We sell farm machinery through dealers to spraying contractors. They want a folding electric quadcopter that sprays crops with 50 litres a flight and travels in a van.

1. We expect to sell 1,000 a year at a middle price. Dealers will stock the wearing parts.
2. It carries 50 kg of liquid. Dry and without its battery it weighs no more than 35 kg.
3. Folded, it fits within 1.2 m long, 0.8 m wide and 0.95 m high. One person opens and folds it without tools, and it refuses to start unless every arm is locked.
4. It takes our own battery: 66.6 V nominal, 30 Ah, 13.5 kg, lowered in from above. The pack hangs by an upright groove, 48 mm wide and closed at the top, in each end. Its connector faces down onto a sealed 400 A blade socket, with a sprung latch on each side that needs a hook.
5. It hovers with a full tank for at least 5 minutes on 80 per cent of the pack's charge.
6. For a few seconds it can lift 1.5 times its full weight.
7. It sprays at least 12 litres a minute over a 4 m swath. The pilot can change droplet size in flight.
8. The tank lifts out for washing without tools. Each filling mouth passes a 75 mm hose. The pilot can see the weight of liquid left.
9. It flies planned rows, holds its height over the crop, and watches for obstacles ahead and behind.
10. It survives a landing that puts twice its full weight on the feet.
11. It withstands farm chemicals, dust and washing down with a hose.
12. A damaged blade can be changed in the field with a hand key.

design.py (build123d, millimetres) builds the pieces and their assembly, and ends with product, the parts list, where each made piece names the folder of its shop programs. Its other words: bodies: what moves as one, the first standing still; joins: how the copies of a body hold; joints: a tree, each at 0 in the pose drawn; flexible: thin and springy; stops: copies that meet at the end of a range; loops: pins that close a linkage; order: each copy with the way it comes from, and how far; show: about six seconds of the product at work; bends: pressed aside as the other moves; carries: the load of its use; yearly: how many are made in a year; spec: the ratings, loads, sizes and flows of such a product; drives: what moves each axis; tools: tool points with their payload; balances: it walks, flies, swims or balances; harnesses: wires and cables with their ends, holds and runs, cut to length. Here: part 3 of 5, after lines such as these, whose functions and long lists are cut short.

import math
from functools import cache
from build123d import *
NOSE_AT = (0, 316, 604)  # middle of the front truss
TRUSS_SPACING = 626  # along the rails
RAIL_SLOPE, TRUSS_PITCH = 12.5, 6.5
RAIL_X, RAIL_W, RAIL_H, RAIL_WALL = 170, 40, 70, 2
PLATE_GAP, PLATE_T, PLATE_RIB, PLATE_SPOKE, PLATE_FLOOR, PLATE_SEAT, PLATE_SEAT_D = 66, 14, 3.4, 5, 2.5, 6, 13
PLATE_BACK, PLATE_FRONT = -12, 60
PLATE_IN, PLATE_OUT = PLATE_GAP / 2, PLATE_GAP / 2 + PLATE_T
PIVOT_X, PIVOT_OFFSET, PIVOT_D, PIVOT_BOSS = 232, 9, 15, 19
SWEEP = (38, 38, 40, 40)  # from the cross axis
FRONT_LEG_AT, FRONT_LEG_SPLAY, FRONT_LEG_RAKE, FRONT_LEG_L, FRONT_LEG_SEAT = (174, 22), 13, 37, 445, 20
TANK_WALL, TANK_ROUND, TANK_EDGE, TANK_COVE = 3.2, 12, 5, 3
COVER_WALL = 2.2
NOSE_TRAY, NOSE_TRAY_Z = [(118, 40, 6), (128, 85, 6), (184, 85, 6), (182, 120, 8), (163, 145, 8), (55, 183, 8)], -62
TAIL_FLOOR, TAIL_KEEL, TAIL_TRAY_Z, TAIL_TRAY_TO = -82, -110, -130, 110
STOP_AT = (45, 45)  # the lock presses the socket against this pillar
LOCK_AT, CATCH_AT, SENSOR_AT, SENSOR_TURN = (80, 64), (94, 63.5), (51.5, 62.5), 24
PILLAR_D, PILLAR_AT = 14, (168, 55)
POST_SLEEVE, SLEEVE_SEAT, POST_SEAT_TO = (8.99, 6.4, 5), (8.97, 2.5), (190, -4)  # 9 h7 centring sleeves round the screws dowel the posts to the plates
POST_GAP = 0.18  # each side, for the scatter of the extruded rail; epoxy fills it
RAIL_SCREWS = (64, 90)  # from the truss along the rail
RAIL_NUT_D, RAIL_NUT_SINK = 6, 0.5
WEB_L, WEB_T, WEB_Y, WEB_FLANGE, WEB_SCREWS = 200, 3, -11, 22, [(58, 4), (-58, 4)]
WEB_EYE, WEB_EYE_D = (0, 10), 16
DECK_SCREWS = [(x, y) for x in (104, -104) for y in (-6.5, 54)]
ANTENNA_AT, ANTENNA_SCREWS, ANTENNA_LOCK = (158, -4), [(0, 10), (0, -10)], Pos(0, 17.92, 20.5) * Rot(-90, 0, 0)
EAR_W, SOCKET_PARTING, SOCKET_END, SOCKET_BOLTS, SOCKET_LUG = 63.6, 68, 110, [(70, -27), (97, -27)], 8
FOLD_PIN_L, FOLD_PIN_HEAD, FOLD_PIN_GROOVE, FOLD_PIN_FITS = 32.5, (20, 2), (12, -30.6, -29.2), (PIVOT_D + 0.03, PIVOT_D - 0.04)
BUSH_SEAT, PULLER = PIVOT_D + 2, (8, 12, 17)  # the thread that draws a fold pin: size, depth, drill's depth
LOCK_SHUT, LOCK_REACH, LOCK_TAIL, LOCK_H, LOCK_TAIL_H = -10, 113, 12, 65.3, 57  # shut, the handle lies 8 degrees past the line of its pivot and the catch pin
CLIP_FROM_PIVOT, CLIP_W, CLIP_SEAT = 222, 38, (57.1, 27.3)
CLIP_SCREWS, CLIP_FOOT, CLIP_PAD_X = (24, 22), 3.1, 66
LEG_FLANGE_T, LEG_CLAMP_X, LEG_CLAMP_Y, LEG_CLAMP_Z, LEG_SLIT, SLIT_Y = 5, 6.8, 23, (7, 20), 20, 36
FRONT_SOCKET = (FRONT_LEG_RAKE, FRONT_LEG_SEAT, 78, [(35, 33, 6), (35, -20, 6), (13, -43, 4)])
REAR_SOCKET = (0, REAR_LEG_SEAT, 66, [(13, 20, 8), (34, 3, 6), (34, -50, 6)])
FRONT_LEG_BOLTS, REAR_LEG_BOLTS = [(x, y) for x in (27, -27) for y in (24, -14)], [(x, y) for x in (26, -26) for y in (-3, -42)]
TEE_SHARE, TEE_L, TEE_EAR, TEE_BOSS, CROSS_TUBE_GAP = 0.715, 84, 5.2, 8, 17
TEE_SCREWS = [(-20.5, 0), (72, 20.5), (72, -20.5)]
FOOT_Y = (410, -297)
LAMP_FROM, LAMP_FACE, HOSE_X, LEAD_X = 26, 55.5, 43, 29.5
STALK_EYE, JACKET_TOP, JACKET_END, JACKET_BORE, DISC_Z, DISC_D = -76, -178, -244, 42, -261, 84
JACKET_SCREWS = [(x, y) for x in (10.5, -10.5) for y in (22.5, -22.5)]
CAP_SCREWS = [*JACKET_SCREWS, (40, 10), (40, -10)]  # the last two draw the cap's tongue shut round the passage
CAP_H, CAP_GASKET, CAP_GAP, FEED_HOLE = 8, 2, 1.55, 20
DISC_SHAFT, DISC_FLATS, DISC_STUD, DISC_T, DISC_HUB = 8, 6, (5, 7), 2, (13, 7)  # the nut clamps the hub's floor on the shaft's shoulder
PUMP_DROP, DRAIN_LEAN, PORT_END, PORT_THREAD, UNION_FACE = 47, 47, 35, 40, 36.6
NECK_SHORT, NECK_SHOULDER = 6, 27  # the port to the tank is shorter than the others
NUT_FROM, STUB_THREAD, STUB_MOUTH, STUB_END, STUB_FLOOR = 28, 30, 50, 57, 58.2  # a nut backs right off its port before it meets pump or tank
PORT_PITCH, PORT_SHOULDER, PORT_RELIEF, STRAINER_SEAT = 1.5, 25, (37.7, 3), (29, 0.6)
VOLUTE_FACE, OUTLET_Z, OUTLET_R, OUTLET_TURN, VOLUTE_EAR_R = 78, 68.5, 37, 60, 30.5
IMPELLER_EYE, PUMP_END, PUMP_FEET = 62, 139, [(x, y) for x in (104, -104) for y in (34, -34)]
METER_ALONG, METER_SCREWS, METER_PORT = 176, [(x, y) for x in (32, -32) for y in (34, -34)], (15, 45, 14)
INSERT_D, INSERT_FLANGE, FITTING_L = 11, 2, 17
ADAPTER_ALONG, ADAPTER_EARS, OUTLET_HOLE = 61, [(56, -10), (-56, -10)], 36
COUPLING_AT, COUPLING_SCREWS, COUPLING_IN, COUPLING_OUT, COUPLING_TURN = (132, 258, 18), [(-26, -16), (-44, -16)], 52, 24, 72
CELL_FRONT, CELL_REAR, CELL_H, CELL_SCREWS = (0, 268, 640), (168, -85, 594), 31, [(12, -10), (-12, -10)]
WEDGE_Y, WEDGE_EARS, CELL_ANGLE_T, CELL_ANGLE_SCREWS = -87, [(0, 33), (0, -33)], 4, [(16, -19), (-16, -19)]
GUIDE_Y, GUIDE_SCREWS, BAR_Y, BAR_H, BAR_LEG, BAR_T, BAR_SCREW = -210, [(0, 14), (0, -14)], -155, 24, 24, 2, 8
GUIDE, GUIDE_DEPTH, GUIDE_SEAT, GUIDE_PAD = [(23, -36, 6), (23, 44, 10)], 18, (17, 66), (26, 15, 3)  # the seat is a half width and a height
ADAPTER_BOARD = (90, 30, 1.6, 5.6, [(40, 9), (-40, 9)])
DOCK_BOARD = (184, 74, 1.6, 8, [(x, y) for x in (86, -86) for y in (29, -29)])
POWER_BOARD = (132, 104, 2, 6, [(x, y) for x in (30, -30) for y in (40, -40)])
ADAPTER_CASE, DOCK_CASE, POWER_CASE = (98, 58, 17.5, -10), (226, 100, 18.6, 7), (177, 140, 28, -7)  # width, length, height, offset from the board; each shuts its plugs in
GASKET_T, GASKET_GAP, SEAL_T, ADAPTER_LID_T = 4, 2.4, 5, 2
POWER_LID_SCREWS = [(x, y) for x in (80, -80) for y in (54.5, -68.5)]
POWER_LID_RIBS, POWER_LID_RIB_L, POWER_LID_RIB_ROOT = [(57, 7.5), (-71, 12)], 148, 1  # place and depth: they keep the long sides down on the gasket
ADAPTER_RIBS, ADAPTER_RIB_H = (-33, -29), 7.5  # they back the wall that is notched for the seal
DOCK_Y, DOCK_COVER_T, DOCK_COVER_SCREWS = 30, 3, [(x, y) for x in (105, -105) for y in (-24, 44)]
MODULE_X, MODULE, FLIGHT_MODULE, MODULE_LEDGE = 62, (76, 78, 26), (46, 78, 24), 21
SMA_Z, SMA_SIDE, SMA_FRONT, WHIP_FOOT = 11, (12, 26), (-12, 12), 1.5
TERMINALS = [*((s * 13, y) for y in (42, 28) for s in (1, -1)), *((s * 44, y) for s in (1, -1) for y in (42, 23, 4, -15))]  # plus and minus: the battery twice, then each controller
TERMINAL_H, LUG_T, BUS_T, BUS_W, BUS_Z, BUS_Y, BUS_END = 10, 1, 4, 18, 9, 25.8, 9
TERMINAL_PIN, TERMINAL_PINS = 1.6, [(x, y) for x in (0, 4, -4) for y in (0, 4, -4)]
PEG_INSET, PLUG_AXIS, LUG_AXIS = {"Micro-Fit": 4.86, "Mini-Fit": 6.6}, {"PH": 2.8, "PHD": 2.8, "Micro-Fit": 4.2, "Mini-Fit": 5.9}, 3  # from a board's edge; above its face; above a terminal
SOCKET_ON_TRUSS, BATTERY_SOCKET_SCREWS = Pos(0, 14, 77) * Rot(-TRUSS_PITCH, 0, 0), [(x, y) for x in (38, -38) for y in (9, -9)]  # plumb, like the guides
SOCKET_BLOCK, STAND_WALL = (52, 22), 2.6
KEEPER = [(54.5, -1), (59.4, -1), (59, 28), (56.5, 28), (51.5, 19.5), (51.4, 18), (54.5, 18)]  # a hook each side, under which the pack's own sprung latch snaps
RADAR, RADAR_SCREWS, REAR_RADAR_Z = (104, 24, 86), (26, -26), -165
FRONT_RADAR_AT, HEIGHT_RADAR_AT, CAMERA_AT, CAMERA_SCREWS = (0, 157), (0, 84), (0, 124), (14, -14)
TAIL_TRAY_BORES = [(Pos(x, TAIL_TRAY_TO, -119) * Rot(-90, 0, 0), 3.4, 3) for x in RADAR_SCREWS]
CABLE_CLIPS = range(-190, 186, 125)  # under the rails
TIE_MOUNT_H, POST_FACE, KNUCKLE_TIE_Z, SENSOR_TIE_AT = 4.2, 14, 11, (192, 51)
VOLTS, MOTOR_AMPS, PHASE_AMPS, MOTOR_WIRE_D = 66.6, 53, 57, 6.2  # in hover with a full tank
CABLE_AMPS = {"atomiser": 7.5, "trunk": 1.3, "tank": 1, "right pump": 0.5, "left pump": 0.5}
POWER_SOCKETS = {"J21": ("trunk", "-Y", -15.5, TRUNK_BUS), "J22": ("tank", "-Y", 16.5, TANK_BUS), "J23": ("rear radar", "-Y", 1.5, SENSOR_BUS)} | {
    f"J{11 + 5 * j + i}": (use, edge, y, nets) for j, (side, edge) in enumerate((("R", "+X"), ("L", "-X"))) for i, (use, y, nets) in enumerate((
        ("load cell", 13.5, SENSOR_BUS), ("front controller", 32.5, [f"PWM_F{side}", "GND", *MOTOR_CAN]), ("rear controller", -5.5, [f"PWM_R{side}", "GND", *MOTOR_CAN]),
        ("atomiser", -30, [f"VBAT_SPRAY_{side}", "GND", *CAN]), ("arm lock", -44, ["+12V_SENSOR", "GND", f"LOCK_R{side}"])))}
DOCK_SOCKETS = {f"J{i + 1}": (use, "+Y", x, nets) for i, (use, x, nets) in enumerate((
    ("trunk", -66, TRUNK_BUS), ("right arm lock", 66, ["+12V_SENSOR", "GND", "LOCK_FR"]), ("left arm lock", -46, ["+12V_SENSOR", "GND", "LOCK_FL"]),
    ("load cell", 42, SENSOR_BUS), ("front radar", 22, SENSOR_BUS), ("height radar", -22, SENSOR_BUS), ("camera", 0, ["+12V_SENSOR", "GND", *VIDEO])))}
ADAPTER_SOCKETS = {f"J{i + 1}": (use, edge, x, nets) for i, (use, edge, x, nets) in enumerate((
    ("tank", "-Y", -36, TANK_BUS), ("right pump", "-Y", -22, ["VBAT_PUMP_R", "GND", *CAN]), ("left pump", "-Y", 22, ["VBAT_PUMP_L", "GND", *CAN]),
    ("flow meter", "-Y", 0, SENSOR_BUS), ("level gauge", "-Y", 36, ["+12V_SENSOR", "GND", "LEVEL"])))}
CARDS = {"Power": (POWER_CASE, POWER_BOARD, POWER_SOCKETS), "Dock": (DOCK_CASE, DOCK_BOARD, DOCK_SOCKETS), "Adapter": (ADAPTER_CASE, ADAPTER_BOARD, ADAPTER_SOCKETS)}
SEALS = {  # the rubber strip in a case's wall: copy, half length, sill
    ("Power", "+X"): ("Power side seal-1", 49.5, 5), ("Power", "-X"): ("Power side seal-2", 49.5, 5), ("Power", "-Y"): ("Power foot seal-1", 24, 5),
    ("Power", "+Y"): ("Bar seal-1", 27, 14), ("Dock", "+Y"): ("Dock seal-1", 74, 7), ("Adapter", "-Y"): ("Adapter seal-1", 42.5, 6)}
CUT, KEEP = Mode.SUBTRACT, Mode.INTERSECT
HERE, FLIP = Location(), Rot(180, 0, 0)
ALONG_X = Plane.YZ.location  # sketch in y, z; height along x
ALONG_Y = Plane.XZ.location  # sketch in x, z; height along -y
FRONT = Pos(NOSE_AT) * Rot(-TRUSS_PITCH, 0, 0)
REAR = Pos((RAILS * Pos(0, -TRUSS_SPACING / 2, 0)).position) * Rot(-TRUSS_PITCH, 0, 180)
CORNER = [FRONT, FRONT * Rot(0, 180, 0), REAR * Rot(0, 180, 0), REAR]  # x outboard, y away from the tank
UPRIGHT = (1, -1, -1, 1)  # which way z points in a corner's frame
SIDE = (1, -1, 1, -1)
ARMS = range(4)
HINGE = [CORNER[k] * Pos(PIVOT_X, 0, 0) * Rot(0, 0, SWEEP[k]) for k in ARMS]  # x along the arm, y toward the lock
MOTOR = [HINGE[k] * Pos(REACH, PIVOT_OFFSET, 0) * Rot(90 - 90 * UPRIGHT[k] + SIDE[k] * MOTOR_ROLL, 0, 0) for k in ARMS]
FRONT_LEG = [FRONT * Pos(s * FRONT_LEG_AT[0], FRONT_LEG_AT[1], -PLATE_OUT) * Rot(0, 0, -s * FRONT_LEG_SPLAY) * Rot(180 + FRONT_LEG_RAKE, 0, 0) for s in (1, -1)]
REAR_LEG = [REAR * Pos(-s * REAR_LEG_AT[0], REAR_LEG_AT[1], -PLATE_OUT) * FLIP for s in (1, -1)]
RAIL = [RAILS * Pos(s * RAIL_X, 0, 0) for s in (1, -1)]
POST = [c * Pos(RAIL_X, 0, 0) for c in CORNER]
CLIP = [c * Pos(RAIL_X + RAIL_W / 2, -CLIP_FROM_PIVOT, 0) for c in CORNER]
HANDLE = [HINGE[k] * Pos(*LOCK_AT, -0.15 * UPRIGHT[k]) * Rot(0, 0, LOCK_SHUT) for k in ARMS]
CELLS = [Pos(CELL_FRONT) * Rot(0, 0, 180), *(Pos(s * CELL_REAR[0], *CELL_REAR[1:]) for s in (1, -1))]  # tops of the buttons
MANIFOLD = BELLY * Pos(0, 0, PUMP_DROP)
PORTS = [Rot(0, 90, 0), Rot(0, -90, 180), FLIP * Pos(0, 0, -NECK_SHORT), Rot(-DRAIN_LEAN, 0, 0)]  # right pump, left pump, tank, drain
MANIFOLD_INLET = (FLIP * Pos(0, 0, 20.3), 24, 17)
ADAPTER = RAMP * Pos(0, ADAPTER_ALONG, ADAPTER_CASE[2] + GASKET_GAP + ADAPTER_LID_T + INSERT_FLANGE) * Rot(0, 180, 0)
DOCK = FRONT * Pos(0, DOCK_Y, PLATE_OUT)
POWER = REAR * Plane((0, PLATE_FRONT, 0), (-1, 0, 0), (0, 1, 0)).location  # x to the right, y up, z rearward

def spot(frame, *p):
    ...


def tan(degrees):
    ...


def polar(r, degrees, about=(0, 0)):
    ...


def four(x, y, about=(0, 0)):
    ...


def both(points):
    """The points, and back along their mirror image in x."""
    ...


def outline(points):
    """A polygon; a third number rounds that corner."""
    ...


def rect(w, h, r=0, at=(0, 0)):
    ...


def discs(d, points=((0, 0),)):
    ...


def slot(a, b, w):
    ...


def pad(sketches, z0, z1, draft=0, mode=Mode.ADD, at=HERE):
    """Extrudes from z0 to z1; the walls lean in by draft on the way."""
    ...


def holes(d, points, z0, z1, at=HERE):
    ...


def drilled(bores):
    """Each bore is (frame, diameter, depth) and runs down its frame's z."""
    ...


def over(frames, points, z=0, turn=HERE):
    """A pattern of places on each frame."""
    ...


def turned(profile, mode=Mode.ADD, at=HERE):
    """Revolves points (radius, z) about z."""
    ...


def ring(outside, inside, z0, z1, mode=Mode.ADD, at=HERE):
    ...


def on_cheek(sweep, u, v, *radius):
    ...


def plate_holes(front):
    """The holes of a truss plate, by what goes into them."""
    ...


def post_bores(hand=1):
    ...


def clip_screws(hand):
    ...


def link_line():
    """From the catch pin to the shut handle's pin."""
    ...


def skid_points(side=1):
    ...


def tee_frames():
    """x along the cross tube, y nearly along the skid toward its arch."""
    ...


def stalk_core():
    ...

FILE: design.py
def make_stalk():
    with BuildPart() as stalk:
        pad(discs(57), JACKET_TOP, JACKET_TOP + 4)
        pad(outline([(0, JACKET_TOP + 3.09), *both([(30, JACKET_TOP + 2.77), (30, JACKET_TOP)])]), -30, 30, mode=KEEP, at=ALONG_Y)
        turned([(0, JACKET_TOP), (21.8, JACKET_TOP), (21.4, JACKET_TOP + 6), (12.5, JACKET_TOP + 28), (11.5, STALK_EYE - 15), (9, STALK_EYE - 13.2), (9, STALK_EYE - 9), (0, STALK_EYE - 9)], at=Rot(0, 0, 90))
        for side in (1, -1):
            eye = Pos(0, 0, STALK_EYE) * Rot(0, side * 90, 0)
            pad(discs(26), 0, 10, 1, at=eye)
            turned([(5.6, 10), (10.2, 10), (10, 1.5), (5.8, 1.5)], CUT, eye)
            pad(discs(5.3), 0, 10, -1, CUT, eye)
        add(stalk_core(), mode=CUT)
    return stalk.part


def jacket_section(bore=JACKET_BORE):
    """A ribbed sleeve for the motor, cooled by the liquid in the passage beside it."""
    with BuildSketch() as section:
        Circle(24.5)
        add([slot(polar(23, a), polar(27, a), 3) for a in (40, 90, 140, 160, 180, 200, 220, 270, 320)])
        add([discs(7, CAP_SCREWS), discs(17, [(HOSE_X, 0)]), rect(24, 17, 0, (HOSE_X - 12, 0))])
        Circle(bore / 2, mode=CUT)
        add(discs(9, [(HOSE_X, 0)]), mode=CUT)
    return section.sketch


def make_jacket():
    with BuildPart() as jacket:
        pad(jacket_section(), JACKET_END, JACKET_TOP)
        holes(12, [(HOSE_X, 0)], JACKET_TOP, JACKET_TOP - 11)
        holes(10.5, [(HOSE_X, 0)], JACKET_TOP, JACKET_TOP - 15)
        for screws, z, down in ((JACKET_SCREWS, JACKET_TOP, -1), (CAP_SCREWS, JACKET_END, 1)):
            holes(3, screws, z, z + 9 * down)
            holes(2.5, screws, z, z + 11 * down)
    return jacket.part


def make_atomiser_motor():
    bore = DISC_SHAFT / 2 + 0.05
    with BuildPart() as motor:
        turned([(0, JACKET_END + 12), (bore, JACKET_END + 12), (bore, JACKET_END), (20.9, JACKET_END), (20.9, JACKET_TOP), (0, JACKET_TOP)])
    return motor.part


def two_flats(play=0):
    return discs(DISC_SHAFT + play) & rect(DISC_FLATS + play, 2 * DISC_SHAFT)


def make_atomiser_shaft():
    shoulder, flats_to = DISC_Z + DISC_T, DISC_Z + DISC_HUB[1] + 0.5
    with BuildPart() as shaft:
        pad(discs(DISC_SHAFT), flats_to, JACKET_END + 11.9)
        pad(two_flats(), shoulder, flats_to)
        pad(discs(DISC_STUD[0]), DISC_Z - DISC_STUD[1], shoulder)
    return shaft.part


def cap_outline(inset=0):
    with BuildSketch() as sketch:
        Circle(29 - inset)
        add(slot((0, 0), (HOSE_X, 0), 18 - 2 * inset))
        fillet([v for v in sketch.vertices() if 15 < v.X < 35 and abs(v.Y) > 1], 3 + inset)
        add(discs(7 - 2 * inset, CAP_SCREWS[len(JACKET_SCREWS):]))
    return sketch.sketch


def feed_channel():
    with BuildPart() as channel:
        pad([discs(38), slot((0, 0), (HOSE_X, 0), 11)], CAP_H, 2.2, 1)
    return channel.part


def make_feed_cap():
    """Leads the liquid under the motor to the middle of the disc"""
    with BuildPart() as cap:
        pad(cap_outline(), CAP_H, 0, 1)
        add(feed_channel(), mode=CUT)
        pad([slot(polar(24, a - 9), polar(24, a + 9), 4.4) for a in (38, 142, 180, 218, 322)], 0, CAP_H - 2.2, 1, CUT)
        pad([slot((-4, y), (4, y), 4.4) for y in (24, -24)], 0, CAP_H - 2.2, 1, CUT)
        holes(FEED_HOLE, [(0, 0)], 0, 3)
        holes(3.4, CAP_SCREWS, 0, CAP_H)
    return cap.part


def make_cap_gasket():
    with BuildPart() as gasket:
        pad(cap_outline(), 0, CAP_GASKET)
        holes(38, [(0, 0)], 0, CAP_GASKET)
        holes(9, [(HOSE_X, 0)], 0, CAP_GASKET)
        holes(3.4, CAP_SCREWS, 0, CAP_GASKET)
    return gasket.part


def flatted_bore():
    return discs(5.05) - rect(2, 6, 0, (3.02, 0))


def make_spray_disc():
    r, t, (hub, top) = DISC_D / 2, DISC_T, DISC_HUB
    with BuildPart() as disc:
        turned([(0, 0), (r - 8, 0), (r, t), (r - 0.1, 3.4), (r - 8.3, t), (hub / 2, t), (hub / 2 - 0.2, top), (0, top)])
        pad([slot(polar(13, a), polar(r - 2, a), 1.4) for a in range(0, 360, 15)], 1.9, 4.6, 1)
        pad(two_flats(0.05), t, top, -0.6, CUT)
        holes(DISC_STUD[0] + 0.2, [(0, 0)], 0, t)
    return disc.part


def make_hose_fitting():
    with BuildPart() as fitting:
        turned([(4, -8), (6, -8), (6, 0), (8.5, 0), (8.5, FITTING_L - 1), (7.5, FITTING_L), (4, FITTING_L)])
        pad([slot(polar(7.5, a), polar(8.5, a), 2) for a in range(0, 360, 45)], 3, FITTING_L - 2)
    return fitting.part


def make_hose_elbow():
    """One socket looks along -x into the tube, the other down."""
    with BuildPart() as elbow:
        turned([(0, 9), (9, 9, 3), (9, -34), (0, -34)])
        pad(discs(16), -24, 0, at=ALONG_X)
        holes(8, [(0, 0)], -34, 4.5)
        holes(7.9, [(0, 0)], -24, 0, ALONG_X)
    return elbow.part


# Pumps


def manifold_core(k):
    """The way through one port; the pump ports meet in the middle."""
    with BuildPart() as core:
        pad(discs(31 if k < 2 else 29), PORT_END, 0, 0.7, at=PORTS[k] * Rot(0, 0, 90))
    return core.part


def manifold_branch(k):
    r, shoulder = 20.3 if k < 2 else 17.7, NECK_SHOULDER if k == 2 else PORT_SHOULDER
    with BuildPart() as branch:
        turned([(0, 0), (r, 0), *([(18, shoulder)] if k > 1 else []), (PORT_THREAD / 2 + 0.01, shoulder), (PORT_THREAD / 2 - 0.1, PORT_END), (0, PORT_END)], at=PORTS[k] * Rot(0, 0, 90))
    return branch.part


def manifold_moulding():
    with BuildPart() as manifold:
        add([manifold_branch(k) for k in (0, 1, 3)])
        add([manifold_core(k) for k in (0, 1, 3)], mode=CUT)
    return manifold.part


def make_manifold():
    with BuildPart() as manifold:
        add(manifold_moulding())
        for port in PORTS[:2]:
            ring(PORT_THREAD + 2, PORT_RELIEF[0], PORT_SHOULDER - PORT_RELIEF[1], PORT_SHOULDER, CUT, port)
        drilled([MANIFOLD_INLET])
    return manifold.part


def make_manifold_neck():
    with BuildPart() as neck:  # welded on, since no slide draws at its angle to the drain
        add(manifold_branch(2))
        add([manifold_branch(0), manifold_branch(1), manifold_core(2)], mode=CUT)
        split(bisect_by=Plane.XY.offset(-11), keep=Keep.BOTTOM)
    return neck.part


def union_nut_moulding():
    lip, core = UNION_FACE + 3, (PORT_THREAD - PORT_PITCH) / 2
    with BuildPart() as nut:
        pad(discs(47), NUT_FROM, lip + 3, 1)
        pad([slot(polar(22.5, a), polar(23.7, a), 3) for a in range(0, 360, 20)], NUT_FROM, lip + 2, 1)
        turned([(0, 20), (core + 0.1, 20), (core - 0.1, lip), (15.3, lip), (15.3, 50), (0, 50)], CUT)
    return nut.part


def make_union_nut():
    with BuildPart() as nut:
        add(union_nut_moulding())
        holes(PORT_THREAD, [(0, 0)], 20, PORT_END + 2)
    return nut.part


def make_union_tail():
    """It is screwed into pump or tank with its nut on, by a key in the slots of its mouth"""
    r = STUB_THREAD / 2
    with BuildPart() as tail:
        turned([(12.2, UNION_FACE), (18.7, UNION_FACE), (18.6, UNION_FACE + 3), (r + 0.12, UNION_FACE + 3), (r - 0.04, STUB_END - 2.2), (r - 1, STUB_END - 2.1), (r - 1.02, STUB_END), (12, STUB_END)])
        pad(discs(STRAINER_SEAT[0]), UNION_FACE, UNION_FACE + STRAINER_SEAT[1], 3, CUT)
        pad([rect(27, 4), rect(4, 27)], UNION_FACE, UNION_FACE + 2.5, 2, CUT)
    return tail.part


def stub_socket(bore):
    """The core of a union tail's socket, before its thread is chased."""
    r = (STUB_THREAD - PORT_PITCH) / 2
    with BuildPart() as core:
        turned([(0, STUB_MOUTH), (r + 0.05, STUB_MOUTH), (r - 0.05, STUB_FLOOR), (bore / 2 + 0.05, STUB_FLOOR), (bore / 2, STUB_FLOOR + 2.8), (0, STUB_FLOOR + 2.8)])
    return core.part


def outlet_boss_moulding():
    wall = PUMP_DROP + NECK_SHORT
    with BuildPart() as boss:
        turned([(0, STUB_MOUTH), (27, STUB_MOUTH), (26.9, wall), (OUTLET_HOLE / 2, wall), (OUTLET_HOLE / 2 - 0.15, STUB_FLOOR + 2.8, 1), (0, STUB_FLOOR + 2.8)])
        add(stub_socket(24), mode=CUT)
    return boss.part


def make_outlet_boss():
    """Its flange is welded to the bare tank"""
    with BuildPart() as boss:
        add(outlet_boss_moulding())
        holes(STUB_THREAD, [(0, 0)], STUB_MOUTH, STUB_END - 0.8)
    return boss.part


def make_drain_cap():
    """Its spigot keeps the seal when the cap is off."""
    with BuildPart() as cap:
        turned([(11.3, UNION_FACE - 4), (12.95, UNION_FACE - 4), (13.15, UNION_FACE), (18.7, UNION_FACE), (18.6, UNION_FACE + 3), (15, UNION_FACE + 3), (14.8, 45, 2), (0, 45), (0, 42.5), (11.1, 42.5)])
    return cap.part


def make_strainer():
    """A thimble in the tank's outlet; the union's seal holds its flange."""
    seat = UNION_FACE + STRAINER_SEAT[1]
    with BuildPart() as strainer:  # its mesh is drawn as slots
        turned([(11, UNION_FACE), (14.3, UNION_FACE), (14.3, seat), (11.8, seat), (11.8, 107), (0, 107), (0, 106.2), (11, 106.2)])
        pad([slot(polar(10, a), polar(14, a), 4) for a in range(0, 360, 30)], 61, 103, mode=CUT)
    return strainer.part


def volute_ears():
    return [polar(VOLUTE_EAR_R, a) for a in (90, 210, 330)]


def outlet_core():
    with BuildPart() as core:
        turned([(0, 20), (4.85, 20), (5, OUTLET_R), (0, OUTLET_R)], at=Pos(0, 0, OUTLET_Z) * ALONG_X)
    return core.part


def volute_chamber():
    with BuildPart() as chamber:
        turned([(0, IMPELLER_EYE - 1), (22.7, IMPELLER_EYE - 1), (23, VOLUTE_FACE), (0, VOLUTE_FACE)], at=Rot(0, 0, 180))
    return chamber.part


def volute_moulding():
    with BuildPart() as volute:
        turned([(0, STUB_MOUTH), (17.8, STUB_MOUTH), (18, STUB_FLOOR), (25.8, STUB_FLOOR, 2), (26.2, OUTLET_Z), (26, VOLUTE_FACE), (0, VOLUTE_FACE)], at=Rot(0, 0, 180))
        pad(discs(17.6, [(0, OUTLET_Z)]), 15, OUTLET_R, at=ALONG_X)
        pad([slot(at, (0.8 * at[0], 0.8 * at[1]), 7) for at in volute_ears()], OUTLET_Z, VOLUTE_FACE, 1)
        add([stub_socket(20), volute_chamber(), outlet_core()], mode=CUT)
        pad(discs(3.4, volute_ears()), VOLUTE_FACE, OUTLET_Z, 0.6, CUT)
    return volute.part


def outlet_bore():
    return Pos(OUTLET_R, 0, OUTLET_Z) * ALONG_X, 12, 18


def make_volute():
    with BuildPart() as volute:
        add(volute_moulding())
        holes(STUB_THREAD, [(0, 0)], STUB_MOUTH, STUB_END - 0.8)
        drilled([outlet_bore()])
    return volute.part


def make_impeller():
    back = VOLUTE_FACE - 1
    with BuildSketch() as vane:
        SlotArc(Edge.make_three_point_arc(polar(8.5, 0), polar(14.5, -24), polar(20, -42)), 2)
    with BuildPart() as impeller:
        pad(discs(43), back, back - 2.2, 1)
        pad([discs(10), *(Rot(0, 0, a) * vane.sketch for a in range(0, 360, 60))], back - 2, IMPELLER_EYE, 1)
        pad(flatted_bore(), back, IMPELLER_EYE, -0.6, CUT)
    return impeller.part


def make_pump_motor():
    """x points to the tank."""
    foot, (z, y) = PUMP_DROP - INSERT_FLANGE, PUMP_FEET[0]
    ears = [polar(VOLUTE_EAR_R, a) for a in (30, 150, 270)]
    with BuildPart() as motor:
        turned([(2.55, VOLUTE_FACE), (27, VOLUTE_FACE), (27, PUMP_END - 12), (27.5, PUMP_END - 12), (27.5, PUMP_END, 2), (0, PUMP_END), (0, VOLUTE_FACE + 10), (2.55, VOLUTE_FACE + 10)])
        pad([slot(at, (0.8 * at[0], 0.8 * at[1]), 7) for at in ears], VOLUTE_FACE, VOLUTE_FACE + 3)
        pad(rect(30, 20, 0, (foot - 16, 0)), z - 10, z + 10)
        pad(outline([(y + 8, z, 5), (10, z + 16, 3), (-10, z + 16, 3), (-y - 8, z, 5), (-10, z - 16, 3), (10, z - 16, 3)]) + slot((y, z), (-y, z), 12), foot - 3, foot, at=ALONG_X)
        holes(4.5, [(y, z), (-y, z)], foot - 4, foot, ALONG_X)
        holes(3.2, ears, VOLUTE_FACE, VOLUTE_FACE + 3)
        ring(51.6, 46.4, VOLUTE_FACE, VOLUTE_FACE + 1.55, CUT)
    return motor.part


def make_pump_shaft():
    with BuildPart() as shaft:
        pad(discs(5), IMPELLER_EYE - 6, VOLUTE_FACE + 9.9)
        pad(rect(2, 6, 0, (3, 0)), IMPELLER_EYE - 6, VOLUTE_FACE - 1, mode=CUT)
    return shaft.part


def make_flow_meter():
    x, y, z = METER_PORT
    with BuildPart() as meter:
        pad(rect(88, 58, 5), 0, 25)
        pad(discs(11, four(40, 25)), 0, 25)
        pad([slot(at, (at[0], 0), 9) for at in METER_SCREWS], 0, 3)
        pad(discs(21, [(x, z), (-x, z)]), -y, y, at=ALONG_Y)
        pad([rect(18, 46, 2), *(outline([(s * 14, 23), (s * 22, 23), (s * 37, 9), (s * 37, -9), (s * 22, -23), (s * 14, -23)]) for s in (1, -1))], 24.2, 25, mode=CUT)
        holes(8, [(x, z), (-x, z)], -y, y, ALONG_Y)
        holes(4.5, METER_SCREWS, 0, 3)
    return meter.part


def make_gauge_bush():
    w = TANK_WALL
    with BuildPart() as bush:
        turned([(5.8, 1.5), (11, 1.5), (11, 0), (8.2, 0), (8.2, -w), (8.9, -w - 0.2), (7.6, -w - 4), (5.8, -w - 4)])
    return bush.part


def make_level_gauge():
    """Its tip stands above the outlet, so the pumps stop before they run dry; a barb keeps it in its bush."""
    w = TANK_WALL
    with BuildPart() as gauge:
        turned([(0, 7), (12, 7, 2), (13, 1.5), (6, 1.5), (6, -w - 4.1), (6.5, -w - 4.3), (5, -w - 10), (5, -32, 2), (0, -32)])
    return gauge.part


def make_tank_insert():
    r = INSERT_D / 2
    with BuildPart() as insert:  # spin-welded in, so that the wall is shut again
        turned([(2, INSERT_FLANGE), (8.5, INSERT_FLANGE), (8.5, 0), (r, 0), (r, -9, 1), (0, -9), (0, -6.5), (2, -6.5)])
    return insert.part


def make_hose_coupling():
    """An elbow with a shut-off valve in each half; the hose from the meter comes in along x."""
    with BuildPart() as coupling:
        turned([(0, 10), (10, 10, 3), (10, -16), (8, -16), (8, -COUPLING_IN), (0, -COUPLING_IN)], at=ALONG_X)
        turned([(0, 0), (7.5, 0), (7.5, 12), (9, 12), (9, COUPLING_OUT, 1), (0, COUPLING_OUT)], at=Rot(0, 0, COUPLING_TURN) * ALONG_X)
        holes(8, [(0, 0)], -COUPLING_IN, 5, ALONG_X)
        holes(7.8, [(0, 0)], 0, COUPLING_OUT, Rot(0, 0, COUPLING_TURN) * ALONG_X)
    return coupling.part


def make_coupling_clip():
    (near, y), (far, _), z = *COUPLING_SCREWS, COUPLING_AT[2]
    with BuildPart() as clip:
        pad(rect(28, 28, 4, (0, -7)), INSERT_FLANGE - z, INSERT_FLANGE + 3 - z)
        pad([discs(21), rect(10, 8, 0, (0, 6 - z))], -7, 7, at=ALONG_X)
        pad([discs(16), rect(14.6, 12, 0, (0, 6))], -7, 7, mode=CUT, at=ALONG_X)
        holes(4.5, both([((near - far) / 2, y)]), -z, 5 - z)
    return clip.part


# Electronics


def plug_family(use, nets):
    return "Mini-Fit" if use == "atomiser" else "Micro-Fit" if nets[0].startswith("VBAT") else "PHD" if len(nets) > 8 else "PH"


def cable_size(use, nets):
    """Sections of the two supply cores and of the others, and the diameter."""
    amps = CABLE_AMPS.get(use, 0.2)
    area = 0.2 if amps > 0.4 else 0.14
    supply = 1.5 if amps > 2 else area
    return supply, area, round(1.7 + 2.4 * math.sqrt(2 * supply + (len(nets) - 2) * area), 1)


def socket_pegs(w, l, sockets):
    """Each Micro-Fit and Mini-Fit socket has a peg near its edge."""
    places = [(edge[1], int(edge[0] + "1"), along, PEG_INSET.get(plug_family(use, nets))) for use, edge, along, nets in sockets.values()]
    return [(s * (w / 2 - inset), along) if axis == "X" else (along, s * (l / 2 - inset)) for axis, s, along, inset in places if inset]


def board(size, hole, sockets, terminals=()):
    w, l, t, _, screws = size
    with BuildPart() as laminate:
        pad(rect(w, l, 3), 0, t)
        for d, points in ((hole, screws), (3, socket_pegs(w, l, sockets)), (TERMINAL_PIN, [(x + i, y + j) for x, y in terminals for i, j in TERMINAL_PINS])):
            if points:
                holes(d, points, 0, t)
    return laminate.part


def make_adapter_board():
    return board(ADAPTER_BOARD, 3.2, ADAPTER_SOCKETS)


def make_dock_board():
    return board(DOCK_BOARD, 3.2, DOCK_SOCKETS)


def make_power_board():
    return board(POWER_BOARD, 4.3, POWER_SOCKETS, TERMINALS)


def case_rim(size, inset=0):
    w, l, _, y = size
    return rect(w - 2 * inset, l - 2 * inset, 5 - inset, (0, y))


def case_wall(card, edge):
    """The middle of a wall: x runs along it, y up from the floor."""
    (w, l, _, y), s = CARDS[card][0], int(edge[0] + "1")
    return Pos(s * (w - COVER_WALL) / 2, 0) * ALONG_X if edge[1] == "X" else Pos(0, y + s * (l - COVER_WALL) / 2) * ALONG_Y


def seal_outline(card, edge):
    (_, half, sill), top = SEALS[card, edge], CARDS[card][0][2]
    return outline(both([(half, sill, 1), (half + (top - sill) * tan(3), top)]))


def seal_hole(card, ref):
    _, (_, _, t, seat, _), sockets = CARDS[card]
    use, _, along, nets = sockets[ref]
    return along, seat + t + PLUG_AXIS[plug_family(use, nets)]


def lug_hole(terminal):
    return TERMINALS[terminal][1], bus_face() - PLATE_FRONT + LUG_AXIS


def cable_seal(card, edge, more=()):
    """It grips each cable behind its plug, and the lid presses it shut. The knife slits by which the cables go in are not drawn"""
    bores = [discs(cable_size(use, nets)[2] - 0.2, [seal_hole(card, ref)]) for ref, (use, side, _, nets) in CARDS[card][2].items() if side == edge]
    with BuildPart() as seal:
        pad(seal_outline(card, edge), 0, SEAL_T)
        pad([*bores, *more], 0, SEAL_T, mode=CUT)
    return seal.part


def make_power_side_seal():
    return cable_seal("Power", "+X", [discs(MOTOR_WIRE_D - 0.2, [lug_hole(i) for i in range(4, 8)])])


def make_power_foot_seal():
    return cable_seal("Power", "-Y")


def make_bar_seal():
    return cable_seal("Power", "+Y", [rect(BUS_W - 0.6, BUS_T - 0.6, 0, (x, bus_face() - PLATE_FRONT + BUS_T / 2)) for x, _ in TERMINALS[:2]])


def make_dock_seal():
    return cable_seal("Dock", "+Y")


def make_adapter_seal():
    return cable_seal("Adapter", "-Y")


def case_gasket(size):
    with BuildPart() as gasket:  # closed-cell EPDM
        pad(case_rim(size), 0, GASKET_T)
        pad(case_rim(size, 4), 0, GASKET_T, mode=CUT)
    return gasket.part


def make_power_gasket():
    return case_gasket(POWER_CASE)


def make_dock_gasket():
    return case_gasket(DOCK_CASE)


def make_adapter_gasket():
    return case_gasket(ADAPTER_CASE)


def case_core(card):
    size = CARDS[card][0]
    with BuildPart() as room:
        pad(case_rim(size, COVER_WALL), size[2], COVER_WALL, 1)
        for edge in (edge for name, edge in SEALS if name == card):
            pad(seal_outline(card, edge), -3, 3, at=case_wall(card, edge))
    return room.part


def case(card):
    """An open box with its floor on z = 0, and a notch for each seal."""
    size = CARDS[card][0]
    pad(case_rim(size), size[2], 0, 1)
    add(case_core(card), mode=CUT)


def make_adapter_case():
    h, (*_, seat, points) = ADAPTER_CASE[2], ADAPTER_BOARD
    with BuildPart() as box:
        pad(slot(*ADAPTER_EARS, 12), h, h - 3, 1)
        pad(discs(9, ADAPTER_EARS), h, h + GASKET_GAP, 1)
        case("Adapter")
        pad([discs(6, points), *(slot((x, -9), (x, 5), 1.6) for x in (11, -11))], 2, seat, 1)
        pad([rect(ADAPTER_CASE[0] - COVER_WALL, 1.6, 0, (0, y)) for y in ADAPTER_RIBS], 2, ADAPTER_RIB_H, 1)
        holes(1.8, points, 1, seat)
        holes(4.5, ADAPTER_EARS, h - 3, h + GASKET_GAP)
    return box.part


def make_adapter_lid():
    with BuildPart() as lid:  # it lies between case and tank
        pad([case_rim(ADAPTER_CASE), slot(*ADAPTER_EARS, 14)], 0, ADAPTER_LID_T)
        holes(4.5, ADAPTER_EARS, 0, ADAPTER_LID_T)
    return lid.part


def make_dock_case():
    top, (*_, seat, points) = DOCK_CASE[2] + GASKET_GAP, DOCK_BOARD
    with BuildPart() as box:
        case("Dock")
        pad(discs(6.4, points), 2, seat, 1)
        pad(discs(6.6, DOCK_COVER_SCREWS), 2, top, 1)
        holes(2.3, points, 1, seat)
        holes(2.3, DOCK_COVER_SCREWS, top - 9, top)
        holes(4.5, [(x, y - DOCK_Y) for x, y in DECK_SCREWS], 0, 3)
    return box.part


def module_screws(size):
    return four(size[0] / 2 - 4.5, size[1] / 2 - 4.5)


def dock_module_screws():
    return [(x + dx, y) for x, size in ((MODULE_X, MODULE), (0, FLIGHT_MODULE), (-MODULE_X, MODULE)) for dx, y in module_screws(size)]


def make_dock_cover():
    with BuildPart() as cover:
        pad(case_rim(DOCK_CASE), 0, DOCK_COVER_T)
        pad([rect(12, 40, 2, (x, -6)) for x in (MODULE_X, 0, -MODULE_X)], 0, DOCK_COVER_T, mode=CUT)
        holes(3.4, DOCK_COVER_SCREWS, 0, DOCK_COVER_T)
        holes(3, dock_module_screws(), 0, DOCK_COVER_T)
    return cover.part


def module(size, grooves):
    """A finned case with its plug underneath."""
    w, l, h = size
    with BuildPart() as unit:
        pad(rect(w, l, 3), 0, h)
        chamfer(unit.edges().group_by(Axis.Z)[-1], 2.5)
        pad(grooves, h - 1.5, h, mode=CUT)
        pad([rect(12, 12, 3, (1.06 * x, 1.06 * y)) for x, y in module_screws(size)], MODULE_LEDGE, h, mode=CUT)
        holes(3.4, module_screws(size), 0, h)
        pad(rect(11, 39, 2, (0, -6)), 0, -5.7)
    return unit.part


def radio_module(side, front):
    w, l, _ = MODULE
    with BuildPart() as unit:
        add(module(MODULE, [rect(w, 2.5, 0, (0, s * y)) for y in (13, 19, 25) for s in (1, -1)]))
        pad(discs(6.3, [(y, SMA_Z) for y in SMA_SIDE]), 0, side * (w / 2 + 8), at=ALONG_X)
        if front:
            pad(discs(6.3, [(x, SMA_Z) for x in SMA_FRONT]), 0, -l / 2 - 8, at=ALONG_Y)
    return unit.part


def make_positioning_module():
    return radio_module(1, True)


def make_receiver_module():
    return radio_module(-1, False)


def make_flight_module():
    return module(FLIGHT_MODULE, [rect(2.2, length, 0, (x, y)) for x in range(-10, 11, 5) for y, length in ((27, 24), (-34, 10))])


def make_power_case():
    top, (*_, seat, points) = POWER_CASE[2] + GASKET_GAP, POWER_BOARD
    with BuildPart() as box:
        case("Power")
        pad(discs(9, points), 2, seat, 1)
        pad([slot((s * 54, -18), (s * 54, 48), 1.6) for s in (1, -1)], 2, seat, 1)
        pad(discs(7.4, POWER_LID_SCREWS), 2, top, 1)
        pad(discs(3.6, POWER_LID_SCREWS), 0, top - 12, 1, CUT)
        holes(2.3, POWER_LID_SCREWS, top - 9, top)
        holes(4.5, points, 0, seat)
    return box.part


def power_lid_room():
    with BuildPart() as room:
        pad(case_rim(POWER_CASE, -1.8), -3, 0, 1)
    return room.part


def make_power_lid():
    """Its walls reach down between the lugs and between the bars"""
    between = [(x + math.copysign(10, x), (y + other) / 2) for (x, y), (same, other) in zip(TERMINALS[4:], TERMINALS[5:]) if x == same]
    with BuildPart() as lid:
        pad(case_rim(POWER_CASE, -4), -3, COVER_WALL, 1)
        add(power_lid_room(), mode=CUT)
        pad([rect(1.9, 38, 0, (0, 38)), *(rect(34, 1.9, 0, at) for at in between)], 0, -15, 0.7)
        for y, depth in POWER_LID_RIBS:
            pad(rect(POWER_LID_RIB_L, 1.9, 0, (0, y)), 0, -depth, 0.7)
        ceiling = lid.faces().filter_by(Plane.XY).sort_by(Axis.Z)[-2]
        fillet([edge for wire in ceiling.inner_wires() for edge in wire.edges()], POWER_LID_RIB_ROOT)
        holes(3.4, POWER_LID_SCREWS, 0, 3)
    return lid.part


def make_terminal():
    with BuildPart() as terminal:
        pad(rect(10, 10, 1), 0, TERMINAL_H)
        holes(5, [(0, 0)], 1, TERMINAL_H)
    return terminal.part


def bus_face():
    return PLATE_FRONT + POWER_BOARD[3] + POWER_BOARD[2] + TERMINAL_H


def bus_corner():
    """Height on the truss at which a bar's underside turns from the board toward the socket."""
    eye = spot(SOCKET_ON_TRUSS, 0, BUS_Y, BUS_Z)
    return eye.Z - (bus_face() - eye.Y) * tan(TRUSS_PITCH)

def make_bus_bar():
    y, t, top, eyes = bus_face(), BUS_T, bus_corner(), [(0, z) for _, z in TERMINALS[:4:2]]
    low, tip = eyes[1][1] - BUS_END, [tuple(spot(SOCKET_ON_TRUSS, 0, BUS_Y - BUS_END, BUS_Z + z))[1:] for z in (0, t)]
    with BuildPart() as bar:  # insulated with epoxy powder between its contact faces
        pad(outline([tip[0], (y, top, t), (y, low), (y + t, low), (y + t, top + t * tan(45 - TRUSS_PITCH / 2), 2 * t), tip[1]]), -BUS_W / 2, BUS_W / 2, at=ALONG_X)
        holes(8.5, [(0, BUS_Y)], BUS_Z - 1, BUS_Z + t + 1, SOCKET_ON_TRUSS)
        holes(5.5, eyes, -y - t - 1, -y + 1, ALONG_Y)
    return bar.part


def stand_deck():
    """The top of the rear truss, in the battery socket's frame."""
    return SOCKET_ON_TRUSS.inverse() * Pos(0, 0, PLATE_OUT)


def stand_room():
    with BuildPart() as room:
        pad(rect(117, 52, 5.4, (0, 9)), -STAND_WALL, -45, -1)
        pad([rect(4.7, 21.2, 0, (s * 53.1, 0)) for s in (1, -1)], -STAND_WALL - 1, KEEPER[-1][1], 1)
    return room.part


def make_battery_stand():
    deck = stand_deck()
    screws = [tuple(spot(deck, x, y, STAND_WALL / 2))[:2] for x, y in DECK_SCREWS]
    middle = (screws[0][1] + screws[1][1]) / 2
    with BuildPart() as keepers:
        pad(outline(KEEPER), -11, 11, at=ALONG_Y)
        pad(rect(200, 20), -1, 30, 1, KEEP)
        mirror(about=Plane.YZ)
    with BuildPart() as stand:
        pad(rect(222, 70, 7, (0, middle)), -36, 0, 1)
        pad([rect(26, 40, 6, (s * 83, middle)) for s in (1, -1)], 0, -36, 1, CUT)
        split(bisect_by=Plane(deck).offset(STAND_WALL), keep=Keep.BOTTOM)
        pad(rect(122, 57, 8, (0, 9)), 0, -36, -1)
        add(keepers.part)
        add(stand_room(), mode=CUT)
        split(bisect_by=Plane(deck), keep=Keep.TOP)
        holes(4.5, BATTERY_SOCKET_SCREWS, -3, 0)
        holes(4.8, screws, -40, 0)
    return stand.part


def make_battery_socket():
    width, length = SOCKET_BLOCK
    with BuildPart() as socket:
        pad(rect(96, 30, 8), 0, 6)
        pad(rect(88, 26, 9), 0, 26, 3)
        pad(rect(width, length, 2, (0, BUS_Y)), 0, BUS_Z + BUS_T)
        pad([rect(BUS_W + 0.4, length, 0, (x, BUS_Y + 1.5)) for x, _ in TERMINALS[:2]], BUS_Z, BUS_Z + BUS_T, mode=CUT)
        pad([rect(5.5, 7, 1, (x, 0)) for x in range(-35, 36, 10)], 0, 38)
        holes(4, BATTERY_SOCKET_SCREWS, 0, 9)
        holes(8, [(x, BUS_Y) for x, _ in TERMINALS[:2]], 0.4, BUS_Z)
    return socket.part


def boot_room():
    width, length = SOCKET_BLOCK
    with BuildPart() as room:
        pad(rect(width - 0.4, length - 0.4, 2, (0, BUS_Y)), 6, BUS_Z + BUS_T + 7)
        pad([rect(BUS_W, 8, 0, (x, BUS_Y + length / 2)) for x, _ in TERMINALS[:2]], 6, BUS_Z + BUS_T)
    return room.part


def make_socket_boot():
    """Stretched over the socket's terminals, and packed with silicone grease."""
    width, length = SOCKET_BLOCK
    with BuildPart() as boot:
        pad(rect(width + 3.6, length + 3.6, 4, (0, BUS_Y)), 6, BUS_Z + BUS_T + 9, 1)
        add(boot_room(), mode=CUT)
    return boot.part


def antenna_post_moulding():
    with BuildPart() as post:
        turned([(0, 0), (17.5, 0), (18, 26), (15.6, 26), (15.2, 2.5), (0, 2.5)])
        holes(3.4, ANTENNA_SCREWS, 0, 3)
    return post.part


def make_antenna_post():
    with BuildPart() as post:
        add(antenna_post_moulding())
        drilled([(ANTENNA_LOCK, 3.4, 4)])
    return post.part


def make_positioning_antenna():
    with BuildPart() as antenna:
        turned([(0, 16), (15.35, 16), (15.55, 26), (18, 26), (18, 32), (12, 38), (11.5, 72, 3), (0, 72)])
        drilled([(ANTENNA_LOCK, 3, 11.5)])
    return antenna.part


def make_whip_antenna():
    """Its steel foot lies under the head of a rail screw, as a washer would."""
    with BuildPart() as whip:
        pad(slot((0, 0), (16, 0), 13), 0, WHIP_FOOT)
        turned([(0, 0), (5.5, 0), (5.5, 40), (4, 46), (3.5, 188, 2), (0, 188)], at=Pos(16, 0, 0))
        holes(6.6, [(0, 0)], 0, 2)
    return whip.part


def make_load_cell():
    with BuildPart() as cell:
        pad(rect(44, 50, 5), -CELL_H, 12 - CELL_H)
        turned([(0, -20), (10, -20), (10, -16), (5, -14), (5, -8), (11, -5), (11, 0, 1.5), (0, 0)])
        holes(4, CELL_SCREWS, -CELL_H, 9 - CELL_H)
    return cell.part


def make_radar():
    """It looks along +y, and is screwed through its foot or its back."""
    w, t, h = RADAR
    with BuildPart() as radar:
        pad(outline(both([(w / 2 - 10, 0, 3), (w / 2, 24, 5), (w / 2, h, 3)])), -t / 2, t / 2, at=ALONG_Y)
        holes(4, four(w / 2 - 14, h / 2 - 6, (0, h / 2)), -t / 2, 1 - t / 2, ALONG_Y)
        holes(3, [(x, 0) for x in RADAR_SCREWS], 0, 8)
        holes(3, [(x, TAIL_TRAY_BORES[0][0].position.Z - REAR_RADAR_Z) for x in RADAR_SCREWS], t / 2 - 8, t / 2, ALONG_Y)
    return radar.part


def make_height_radar():
    with BuildPart() as radar:
        pad(rect(64, 36, 4), 0, 16)
        holes(3, [(x, 0) for x in RADAR_SCREWS], 0, 8)
    return radar.part


def make_camera():
    with BuildPart() as camera:
        pad(rect(40, 30, 4), 0, -8)
        pad([outline([(-12, -6), (12, -6), (44, -30), (30, -44)])], -7, 7, at=ALONG_X)
        turned([(0, -22), (17, -22, 5), (17, 22, 5), (0, 22)], at=Pos(0, 48, -42) * ALONG_X)
        pad(discs(18, [(0, -42)]), -50, -68, at=ALONG_Y)
        holes(3, [(x, 0) for x in CAMERA_SCREWS], 0, -7)
    return camera.part


# Standard parts


def hex_socket(across, top, depth):
    pad(outline([polar(across / math.sqrt(3), a) for a in range(0, 360, 60)]), top - depth, top + 1, mode=CUT)


def cap_screw(d, length):
    head, key = {3: (5.5, 2.5), 4: (7, 3), 5: (8.5, 4), 6: (10, 5)}[d]
    with BuildPart() as screw:
        turned([(0, d), (head / 2 - d / 12, d), (head / 2, 0.9 * d), (head / 2, 0), (d / 2, 0), (d / 2, 0.5 - length), (d / 2 - 0.5, -length), (0, -length)])
        hex_socket(key, d, 0.55 * d)
    return screw.part


def button_screw(d, length):
    head, key = {3: (5.7, 2), 4: (7.6, 2.5), 5: (9.5, 3), 6: (10.5, 4), 8: (14, 5)}[d]
    with BuildPart() as screw:
        turned([(0, 0.55 * d), (0.3 * head, 0.55 * d), (0.44 * head, 0.3 * d), (head / 2, 0.08 * d), (head / 2, 0), (d / 2, 0), (d / 2, 0.5 - length), (d / 2 - 0.5, -length), (0, -length)])
        hex_socket(key, 0.55 * d, 0.35 * d)
    return screw.part


def sprung_screw(d, length):
    """A button screw on its captive conical washer, which is pressed flat; the origin is under the washer."""
    across, thick = {4: (9, 1), 5: (11, 1.2), 8: (18, 2)}[d]
    with BuildPart() as screw:
        add(Pos(0, 0, thick) * button_screw(d, length))
        pad(discs(across), 0, thick)
    return screw.part


def tapping_screw(d, length):
    with BuildPart() as screw:
        turned([(0, 0.8 * d), (0.62 * d, 0.8 * d), (0.95 * d, 0.48 * d), (0.95 * d, 0), (d / 2, 0), (d / 2, 0.8 * d - length), (0.1 * d, -length), (0, -length)])
        pad([rect(d, 0.22 * d), rect(0.22 * d, d)], 0.4 * d, d, mode=CUT)
    return screw.part


def lock_nut(d=5):
    across, flats, height = {3: (5.5, 2.4, 3.9), 5: (8, 4.7, 6.2)}[d]
    with BuildPart() as nut:
        pad(outline([polar(across / math.sqrt(3), a) for a in range(0, 360, 60)]), 0, flats)
        pad(discs(across - 0.6), flats, height)
        holes(d, [(0, 0)], 0, 7)
    return nut.part


def clinch_nut():
    with BuildPart() as nut:
        turned([(2, -0.9), (2.7, -0.9), (2.7, 0), (3.95, 0), (3.95, 2), (2, 2)])
    return nut.part


def make_post_sleeve():
    with BuildPart() as sleeve:
        add(washer(*POST_SLEEVE))
        chamfer(sleeve.edges().filter_by(GeomType.CIRCLE).group_by(SortBy.RADIUS)[-1], 0.2)
    return sleeve.part


def make_rail_nut():
    r, sink = RAIL_NUT_D / 2, RAIL_NUT_SINK
    with BuildPart() as nut:  # drawn without the bulb that setting raises behind the wall
        turned([(2, 0), (r + sink, 0), (r, -sink), (r, -9.5), (2, -9.5)])
    return nut.part


def washer(outside, inside, thickness):
    with BuildPart() as plain:  # wave washers are drawn flat too
        ring(outside, inside, 0, thickness)
    return plain.part


def dowel(d, length):
    with BuildPart() as pin:  # the knurl of the lids' pins is left off
        turned([(0, 0), (0.4 * d, 0), (d / 2, 0.1 * d), (d / 2, length - 0.1 * d), (0.4 * d, length), (0, length)])
    return pin.part


def open_ring(outside, inside, thickness, mouth):
    with BuildPart() as clip:
        ring(outside, inside, 0, thickness)
        pad(rect(outside, mouth, 0, (outside / 2, 0)), 0, thickness, mode=CUT)
    return clip.part


def o_ring(bore, cord):
    with BuildPart() as seal:
        Torus((bore + cord) / 2, cord / 2)
    return seal.part


def make_fold_bush():
    bore, seat = PIVOT_D / 2, BUSH_SEAT / 2
    with BuildPart() as bush:  # sold oversize, drawn as pressed in
        turned([(bore, -8), (seat - 0.3, -8), (seat, -7.2), (seat, 0), (11.5, 0), (11.5, 0.6), (10.8, 1), (bore + 0.3, 1), (bore, 0.7)])
    return bush.part


def make_web_grommet():
    r, t = WEB_EYE_D / 2, WEB_T
    with BuildPart() as grommet:
        turned([(r - 2, t + 2), (r + 2, t + 2), (r + 2, t), (r + 0.1, t), (r + 0.1, 0), (r + 0.7, 0), (r - 0.5, -3), (r - 2, -3)])
    return grommet.part


def make_clip_pad():
    with BuildPart() as foot:
        turned([(0, 0), (5, 0), (4.2, -3), (0, -3)])
    return foot.part


def make_tie_mount():
    """The cable runs along x over its bridge."""
    with BuildPart() as mount:
        pad(rect(19, 19, 2), 0, 1.4)
        pad(rect(10, 6), 0, TIE_MOUNT_H)
        pad(rect(5.5, 8), 1.4, 3, mode=CUT)
    return mount.part


def make_cable_clip():
    with BuildPart() as clip:
        pad([discs(8.4, [(0, 4.2)]), rect(16, 2.6, 0, (8, 1.3))], -5, 5, at=ALONG_Y)
        holes(6, [(0, 4.2)], -5, 5, ALONG_Y)
        holes(4.4, [(11, 0)], 0, 3)
    return clip.part


# Where the copies stand

TOPSIDE = [HERE if up > 0 else FLIP for up in UPRIGHT]
PLATES = [truss * turn * Pos(0, 0, PLATE_IN) for truss in (FRONT, REAR) for turn in (HERE, Rot(0, 180, 0))]  # upper, lower
CHEEKS = [hinge * turn for hinge in HINGE for turn in (HERE, FLIP)]
SENSORS = [HINGE[k] * Pos(*SENSOR_AT) * Rot(0, 0, SENSOR_TURN) * TOPSIDE[k] * Pos(0, 0, -PLATE_IN) for k in ARMS]
WEDGES = [r * Pos(s * (CELL_REAR[0] - RAIL_X), WEDGE_Y, RAIL_H / 2) for r, s in zip(RAIL, (1, -1))]
GUIDES = [Plane((s * (RAIL_X - RAIL_W / 2), GUIDE_Y, NOSE_AT[2] + (GUIDE_Y - NOSE_AT[1]) * tan(RAIL_SLOPE)), (0, -s, 0), (-s, 0, 0)).location for s in (1, -1)]
BAR = Pos(0, BAR_Y, NOSE_AT[2] + (BAR_Y - BAR_LEG - NOSE_AT[1]) * tan(RAIL_SLOPE))
RAIL_CLIPS = over(RAIL[1], [(14, y) for y in CABLE_CLIPS], -RAIL_H / 2, Rot(0, 180, 0)) + over(RAIL[0], [(-14, CABLE_CLIPS[0])], -RAIL_H / 2, FLIP)
CLIP_HOLES = [CLIP[k] * place for k in ARMS for place in clip_screws(SIDE[k])]
BAR_HOLES = [BAR * Pos(s * (RAIL_X - RAIL_W / 2), BAR_SCREW - BAR_LEG, 0) * Rot(0, -90 * s, 0) for s in (1, -1)]
RAIL_FITTINGS = [(over(WEDGES, WEDGE_EARS), 3), (over(GUIDES, GUIDE_SCREWS), 3), (BAR_HOLES, BAR_T), (over(RAIL_CLIPS, [(11, 0)]), 2.6)]  # holes, and the thickness screwed down
KNUCKLE_TIES = [POST[k] * Pos(0, POST_FACE, z * UPRIGHT[k]) * Rot(-90, 0, 0) for z, arms in ((KNUCKLE_TIE_Z, ARMS), (-KNUCKLE_TIE_Z, ARMS[2:])) for k in arms]  # wires, then hoses
SENSOR_TIES = [CORNER[k] * Pos(*SENSOR_TIE_AT) * Rot(0, 0, 30) * TOPSIDE[k] * Pos(0, 0, -PLATE_IN) for k in ARMS]
WHIPS = [r * Pos(0, TRUSS_SPACING / 2 - RAIL_SCREWS[0], -RAIL_H / 2) * FLIP * Rot(0, 0, 90 + 90 * s) for r, s in zip(RAIL, (1, -1))]
LAMPS = [m * ALONG_X for m in MOTOR]
UNIONS = [MANIFOLD * port for port in PORTS]
DECK = DOCK * Pos(0, 0, DOCK_CASE[2] + GASKET_GAP + DOCK_COVER_T)
POWER_FACE = POWER * Pos(0, 0, POWER_BOARD[2] + POWER_BOARD[3])
WALLS = {(card, edge): {"Power": POWER, "Dock": DOCK, "Adapter": ADAPTER}[card] * case_wall(card, edge) * Pos(0, 0, -SEAL_T / 2) for card, edge in SEALS}
ANTENNAS = over(FRONT, both([ANTENNA_AT]), PLATE_OUT)
RADARS = [FRONT * Pos(*FRONT_RADAR_AT, NOSE_TRAY_Z + COVER_WALL), REAR * Pos(0, TAIL_TRAY_TO + RADAR[1] / 2, REAR_RADAR_Z)]
HEIGHT_RADAR, CAMERA = FRONT * Pos(*HEIGHT_RADAR_AT, NOSE_TRAY_Z + COVER_WALL), FRONT * Pos(*CAMERA_AT, NOSE_TRAY_Z)
RADAR_HOLES, CAMERA_HOLES = [(x, 0) for x in RADAR_SCREWS], [(x, 0) for x in CAMERA_SCREWS]

AT = {
    "Right rail": RAIL[:1],
    "Left rail": RAIL[1:],
    "Right post": POST[::2],
    "Left post": POST[1::2],
    "Post sleeve": [post * bore * Pos(0, 0, -SLEEVE_SEAT[1]) for post in POST for bore, _, _ in post_bores()[:4]],
    "Rail screw": [POST[k] * bore * Pos(0, 0, RAIL_WALL + POST_GAP + WHIP_FOOT * (k < 2 and i == 1 - k)) for k in ARMS for i, (bore, _, _) in enumerate(post_bores(SIDE[k])[4:])],
    "Front truss plate": PLATES[:2],
    "Rear truss plate": PLATES[2:],
    "Pillar": [CORNER[k] * Pos(*at) for k in ARMS for at in (on_cheek(SWEEP[k], *STOP_AT), PILLAR_AT)],
    "Truss screw": [s for i, plate in enumerate(PLATES) for s in over(plate, plate_holes(i < 2)["frame"], PLATE_SEAT)],
    "Truss web": [FRONT, REAR],
    "Web grommet": over(FRONT * ALONG_Y, [WEB_EYE], -WEB_Y - WEB_T),
    "Clinch nut": over(PLATES, WEB_SCREWS, -WEB_T, FLIP) + over(FRONT * ALONG_Y, CELL_ANGLE_SCREWS, -WEB_Y - WEB_T, FLIP),
    "Web screw": over(PLATES, WEB_SCREWS, PLATE_SEAT) + over(FRONT * ALONG_Y, CELL_ANGLE_SCREWS, CELL_ANGLE_T - WEB_Y),
    "Right clip": CLIP[::2],
    "Left clip": CLIP[1::2],
    "Clip pad": [c * turn * Pos(CLIP_PAD_X, -SIDE[k] * CLIP_SEAT[1] * tan(RAIL_SLOPE + TRUSS_PITCH), CLIP_SEAT[1]) for k, c in enumerate(CLIP) for turn in (HERE, FLIP)],
    "Clip screw": CLIP_HOLES,
    "Cell wedge": WEDGES,
    "Cell angle": [FRONT],
    "Load cell": CELLS,
    "Cell screw": over(CELLS[0], CELL_SCREWS, -CELL_H - CELL_ANGLE_T, FLIP) + over(CELLS[1:], CELL_SCREWS, -CELL_H - 3, FLIP),
    "Battery guide": GUIDES,
    "Battery seat": [guide * Pos(0, GUIDE_SEAT[1]) * Rot(-89, 0, 0) * Pos(0, -GUIDE_DEPTH / 2) for guide in GUIDES],
    "Bay bar": [BAR],
    "Cable clip": RAIL_CLIPS,
    "Tie mount": KNUCKLE_TIES + SENSOR_TIES,
    "Fitting screw": [place * Pos(0, 0, grip) for places, grip in RAIL_FITTINGS for place in places],
    "Rail nut": over(CLIP_HOLES, [(0, 0)], -CLIP_FOOT) + [place for places, _ in RAIL_FITTINGS for place in places],
    "Right skid": [HERE],
    "Left skid": [HERE],
    "Foot": [Plane(a + (b - a) * ((y - a.Y) / (b.Y - a.Y)), z_dir=b - a).location for p in (skid_points(1), skid_points(-1)) for (a, b), y in zip((p[2:4], p[6:8]), FOOT_Y)],
    "Front cross tube": [Pos(0, *tuple(tee_frames()[0].position)[1:])],
    "Rear cross tube": [Pos(0, *tuple(tee_frames()[1].position)[1:])],
    "Tee base": tee_frames(),
    "Tee cap": tee_frames(),
    "Tee screw": over(tee_frames(), TEE_SCREWS, TEE_EAR),
    "Front leg socket": FRONT_LEG,
    "Rear leg socket": REAR_LEG,
    "Leg clamp screw": [leg * ALONG_X * Pos(-LEG_CLAMP_Y, size[2] - z, LEG_CLAMP_X) for legs, size in ((FRONT_LEG, FRONT_SOCKET), (REAR_LEG, REAR_SOCKET)) for leg in legs for z in LEG_CLAMP_Z],
    "Leg bolt": over([leg * Rot(-FRONT_LEG_RAKE, 0, 0) for leg in FRONT_LEG], FRONT_LEG_BOLTS, LEG_FLANGE_T) + over(REAR_LEG, REAR_LEG_BOLTS, LEG_FLANGE_T),
    "Arm socket": HINGE,
    "Fold bush": over(CHEEKS, [(0, 0)], EAR_W / 2),
    "Fold pin": over(CHEEKS, [(0, 0)], PLATE_IN + PIVOT_BOSS),
    "Fold pin clip": over(CHEEKS, [(0, 0)], PLATE_IN + PIVOT_BOSS + FOLD_PIN_GROOVE[1] + 0.02),
    "Catch pin": over(HINGE, [CATCH_AT], -10),
    "Socket bolt": [HINGE[k] * Pos(*at) * TOPSIDE[k] * Pos(0, 0, SOCKET_LUG) for k in ARMS for at in SOCKET_BOLTS],
    "Socket nut": [HINGE[k] * Pos(*at) * TOPSIDE[k] * FLIP * Pos(0, 0, SOCKET_LUG) for k in ARMS for at in SOCKET_BOLTS],
    "Lock handle": HANDLE,
    "Lock link": [hinge * Plane(CATCH_AT, link_line(), (0, 0, 1)).location for hinge in HINGE],
    "Link pin": over(HANDLE, [(LOCK_REACH, 0)], -9),
    "Lock pin": over(HINGE, [LOCK_AT], -45),
    "Lock washer": [HANDLE[k] * TOPSIDE[k] * Pos(0, 0, LOCK_H / 2) for k in ARMS],
